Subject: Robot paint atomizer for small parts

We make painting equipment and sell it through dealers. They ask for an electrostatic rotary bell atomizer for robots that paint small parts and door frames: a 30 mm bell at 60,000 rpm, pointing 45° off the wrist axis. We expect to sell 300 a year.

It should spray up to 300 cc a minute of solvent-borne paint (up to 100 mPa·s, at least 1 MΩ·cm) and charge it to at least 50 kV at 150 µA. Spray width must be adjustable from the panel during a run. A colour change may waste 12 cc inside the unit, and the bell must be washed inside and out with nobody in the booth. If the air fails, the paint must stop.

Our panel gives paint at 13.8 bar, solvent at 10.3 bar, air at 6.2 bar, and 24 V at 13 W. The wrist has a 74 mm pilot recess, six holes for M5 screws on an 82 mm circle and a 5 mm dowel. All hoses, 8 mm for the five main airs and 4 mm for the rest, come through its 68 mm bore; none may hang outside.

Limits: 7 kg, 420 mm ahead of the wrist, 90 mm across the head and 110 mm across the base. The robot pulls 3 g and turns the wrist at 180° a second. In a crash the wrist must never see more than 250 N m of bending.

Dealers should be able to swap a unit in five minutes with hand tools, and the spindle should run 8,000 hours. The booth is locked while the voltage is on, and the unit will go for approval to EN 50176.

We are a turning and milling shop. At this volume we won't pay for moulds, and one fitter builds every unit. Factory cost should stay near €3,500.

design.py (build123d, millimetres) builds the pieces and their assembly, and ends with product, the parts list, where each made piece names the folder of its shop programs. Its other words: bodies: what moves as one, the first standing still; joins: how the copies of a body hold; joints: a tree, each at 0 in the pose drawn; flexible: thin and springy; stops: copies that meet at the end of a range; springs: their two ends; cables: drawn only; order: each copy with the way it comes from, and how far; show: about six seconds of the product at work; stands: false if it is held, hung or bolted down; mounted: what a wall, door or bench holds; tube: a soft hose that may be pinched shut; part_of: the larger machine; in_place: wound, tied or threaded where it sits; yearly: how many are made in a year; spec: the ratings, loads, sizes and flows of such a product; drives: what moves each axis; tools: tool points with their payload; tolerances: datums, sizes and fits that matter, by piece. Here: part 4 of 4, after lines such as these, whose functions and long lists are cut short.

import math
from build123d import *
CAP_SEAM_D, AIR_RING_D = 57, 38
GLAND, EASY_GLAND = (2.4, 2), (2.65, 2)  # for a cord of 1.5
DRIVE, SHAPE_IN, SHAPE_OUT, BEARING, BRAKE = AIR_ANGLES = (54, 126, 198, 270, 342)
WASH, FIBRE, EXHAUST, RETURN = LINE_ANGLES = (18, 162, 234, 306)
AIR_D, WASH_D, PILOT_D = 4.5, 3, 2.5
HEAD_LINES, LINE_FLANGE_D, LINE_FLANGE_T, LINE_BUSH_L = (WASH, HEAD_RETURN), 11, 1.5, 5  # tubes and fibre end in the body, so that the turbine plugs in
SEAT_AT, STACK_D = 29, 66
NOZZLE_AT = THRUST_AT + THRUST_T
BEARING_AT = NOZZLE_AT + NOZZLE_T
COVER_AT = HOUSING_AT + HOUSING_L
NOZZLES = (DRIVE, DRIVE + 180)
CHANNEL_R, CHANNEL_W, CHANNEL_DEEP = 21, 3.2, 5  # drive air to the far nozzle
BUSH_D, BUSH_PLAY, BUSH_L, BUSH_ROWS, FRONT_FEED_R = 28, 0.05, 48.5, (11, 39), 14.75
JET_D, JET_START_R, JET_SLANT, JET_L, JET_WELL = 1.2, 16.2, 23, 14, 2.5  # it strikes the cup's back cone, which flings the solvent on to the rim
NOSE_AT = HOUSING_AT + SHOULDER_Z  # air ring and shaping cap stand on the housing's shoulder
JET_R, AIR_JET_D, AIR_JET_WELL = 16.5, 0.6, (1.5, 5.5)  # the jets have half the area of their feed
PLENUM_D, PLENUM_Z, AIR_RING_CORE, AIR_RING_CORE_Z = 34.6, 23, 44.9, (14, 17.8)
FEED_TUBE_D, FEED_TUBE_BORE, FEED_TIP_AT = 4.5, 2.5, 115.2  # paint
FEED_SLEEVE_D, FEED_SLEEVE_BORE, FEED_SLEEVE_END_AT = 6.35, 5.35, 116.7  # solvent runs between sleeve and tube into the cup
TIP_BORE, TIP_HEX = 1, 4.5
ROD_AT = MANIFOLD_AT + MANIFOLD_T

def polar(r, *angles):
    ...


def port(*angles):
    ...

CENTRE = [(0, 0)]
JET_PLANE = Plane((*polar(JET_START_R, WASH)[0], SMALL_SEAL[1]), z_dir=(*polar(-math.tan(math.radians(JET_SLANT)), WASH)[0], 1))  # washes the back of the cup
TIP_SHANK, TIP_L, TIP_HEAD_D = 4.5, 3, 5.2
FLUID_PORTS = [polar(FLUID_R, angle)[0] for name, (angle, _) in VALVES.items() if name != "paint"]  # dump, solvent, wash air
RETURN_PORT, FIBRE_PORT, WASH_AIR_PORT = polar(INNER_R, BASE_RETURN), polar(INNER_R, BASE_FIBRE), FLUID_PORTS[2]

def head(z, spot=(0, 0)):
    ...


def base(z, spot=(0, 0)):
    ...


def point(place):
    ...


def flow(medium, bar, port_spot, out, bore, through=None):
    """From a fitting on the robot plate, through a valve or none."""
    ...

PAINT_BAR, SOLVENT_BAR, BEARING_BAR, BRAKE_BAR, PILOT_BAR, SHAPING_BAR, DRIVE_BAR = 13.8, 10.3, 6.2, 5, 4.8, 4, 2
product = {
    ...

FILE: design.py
    "spec": {
        "grams": 6150,
        "volts": 24,
        "watts": 13,
        "mates": [["Robot plate-1", "PCD 82"]],
        "loads": [{"in": "Valve manifold-1", "bar": PAINT_BAR}, {"in": "Support rod-4", "bar": BEARING_BAR}],
        "flows": [  # solvent and wash air run on from the manifold through the wash tube to the cup, and are listed up to the tube and from it
            flow("paint", PAINT_BAR, CENTRE[0], head(FEED_TIP_AT + TIP_L - 1), TIP_BORE, "paint"),
            flow("paint", PAINT_BAR, CENTRE[0], base(-2, FLUID_PORTS[0]), TIP_BORE, "dump"),
            flow("solvent", SOLVENT_BAR, FLUID_PORTS[1], base(ROD_AT + 2), JET_D, "solvent"),
            flow("air", BEARING_BAR, WASH_AIR_PORT, base(ROD_AT + 2), JET_D, "wash air"),
            *({"of": "solvent", "bar": SOLVENT_BAR, "in": point(head(SEAT_AT - LINE_BUSH_L - 1, *port(WASH))), "out": point(out), "bore": JET_D} for out in (
                head(COVER_AT) * JET_PLANE.location * Pos(0, 0, JET_L - 3),  # to the cup's back
                head(FEED_TIP_AT - 1, (0, (FEED_TUBE_D + FEED_SLEEVE_BORE) / 4)))),  # to its inside
            flow("air", DRIVE_BAR, *port(DRIVE), head(NOZZLE_AT + 1, *port(NOZZLES[1])), CHANNEL_W),
            flow("air", BRAKE_BAR, *port(BRAKE), head(NOZZLE_AT + 1, *port(BRAKE)), AIR_D),
            flow("air", BEARING_BAR, *port(BEARING), head(BEARING_AT + BUSH_ROWS[0] + 3, *polar((BUSH_D - GLAND[0] / 2) / 2, BEARING)), 1),
            flow("air", SHAPING_BAR, *port(SHAPE_IN), head(NOSE_AT + PLENUM_Z + AIR_JET_WELL[1] + 1.5, (JET_R, 0)), AIR_JET_D),
            flow("air", SHAPING_BAR, *port(SHAPE_OUT), head(NOSE_AT + 25, *polar(AIR_RING_D / 2 + 1, SHAPE_OUT)), 2),
        ],
    },
}
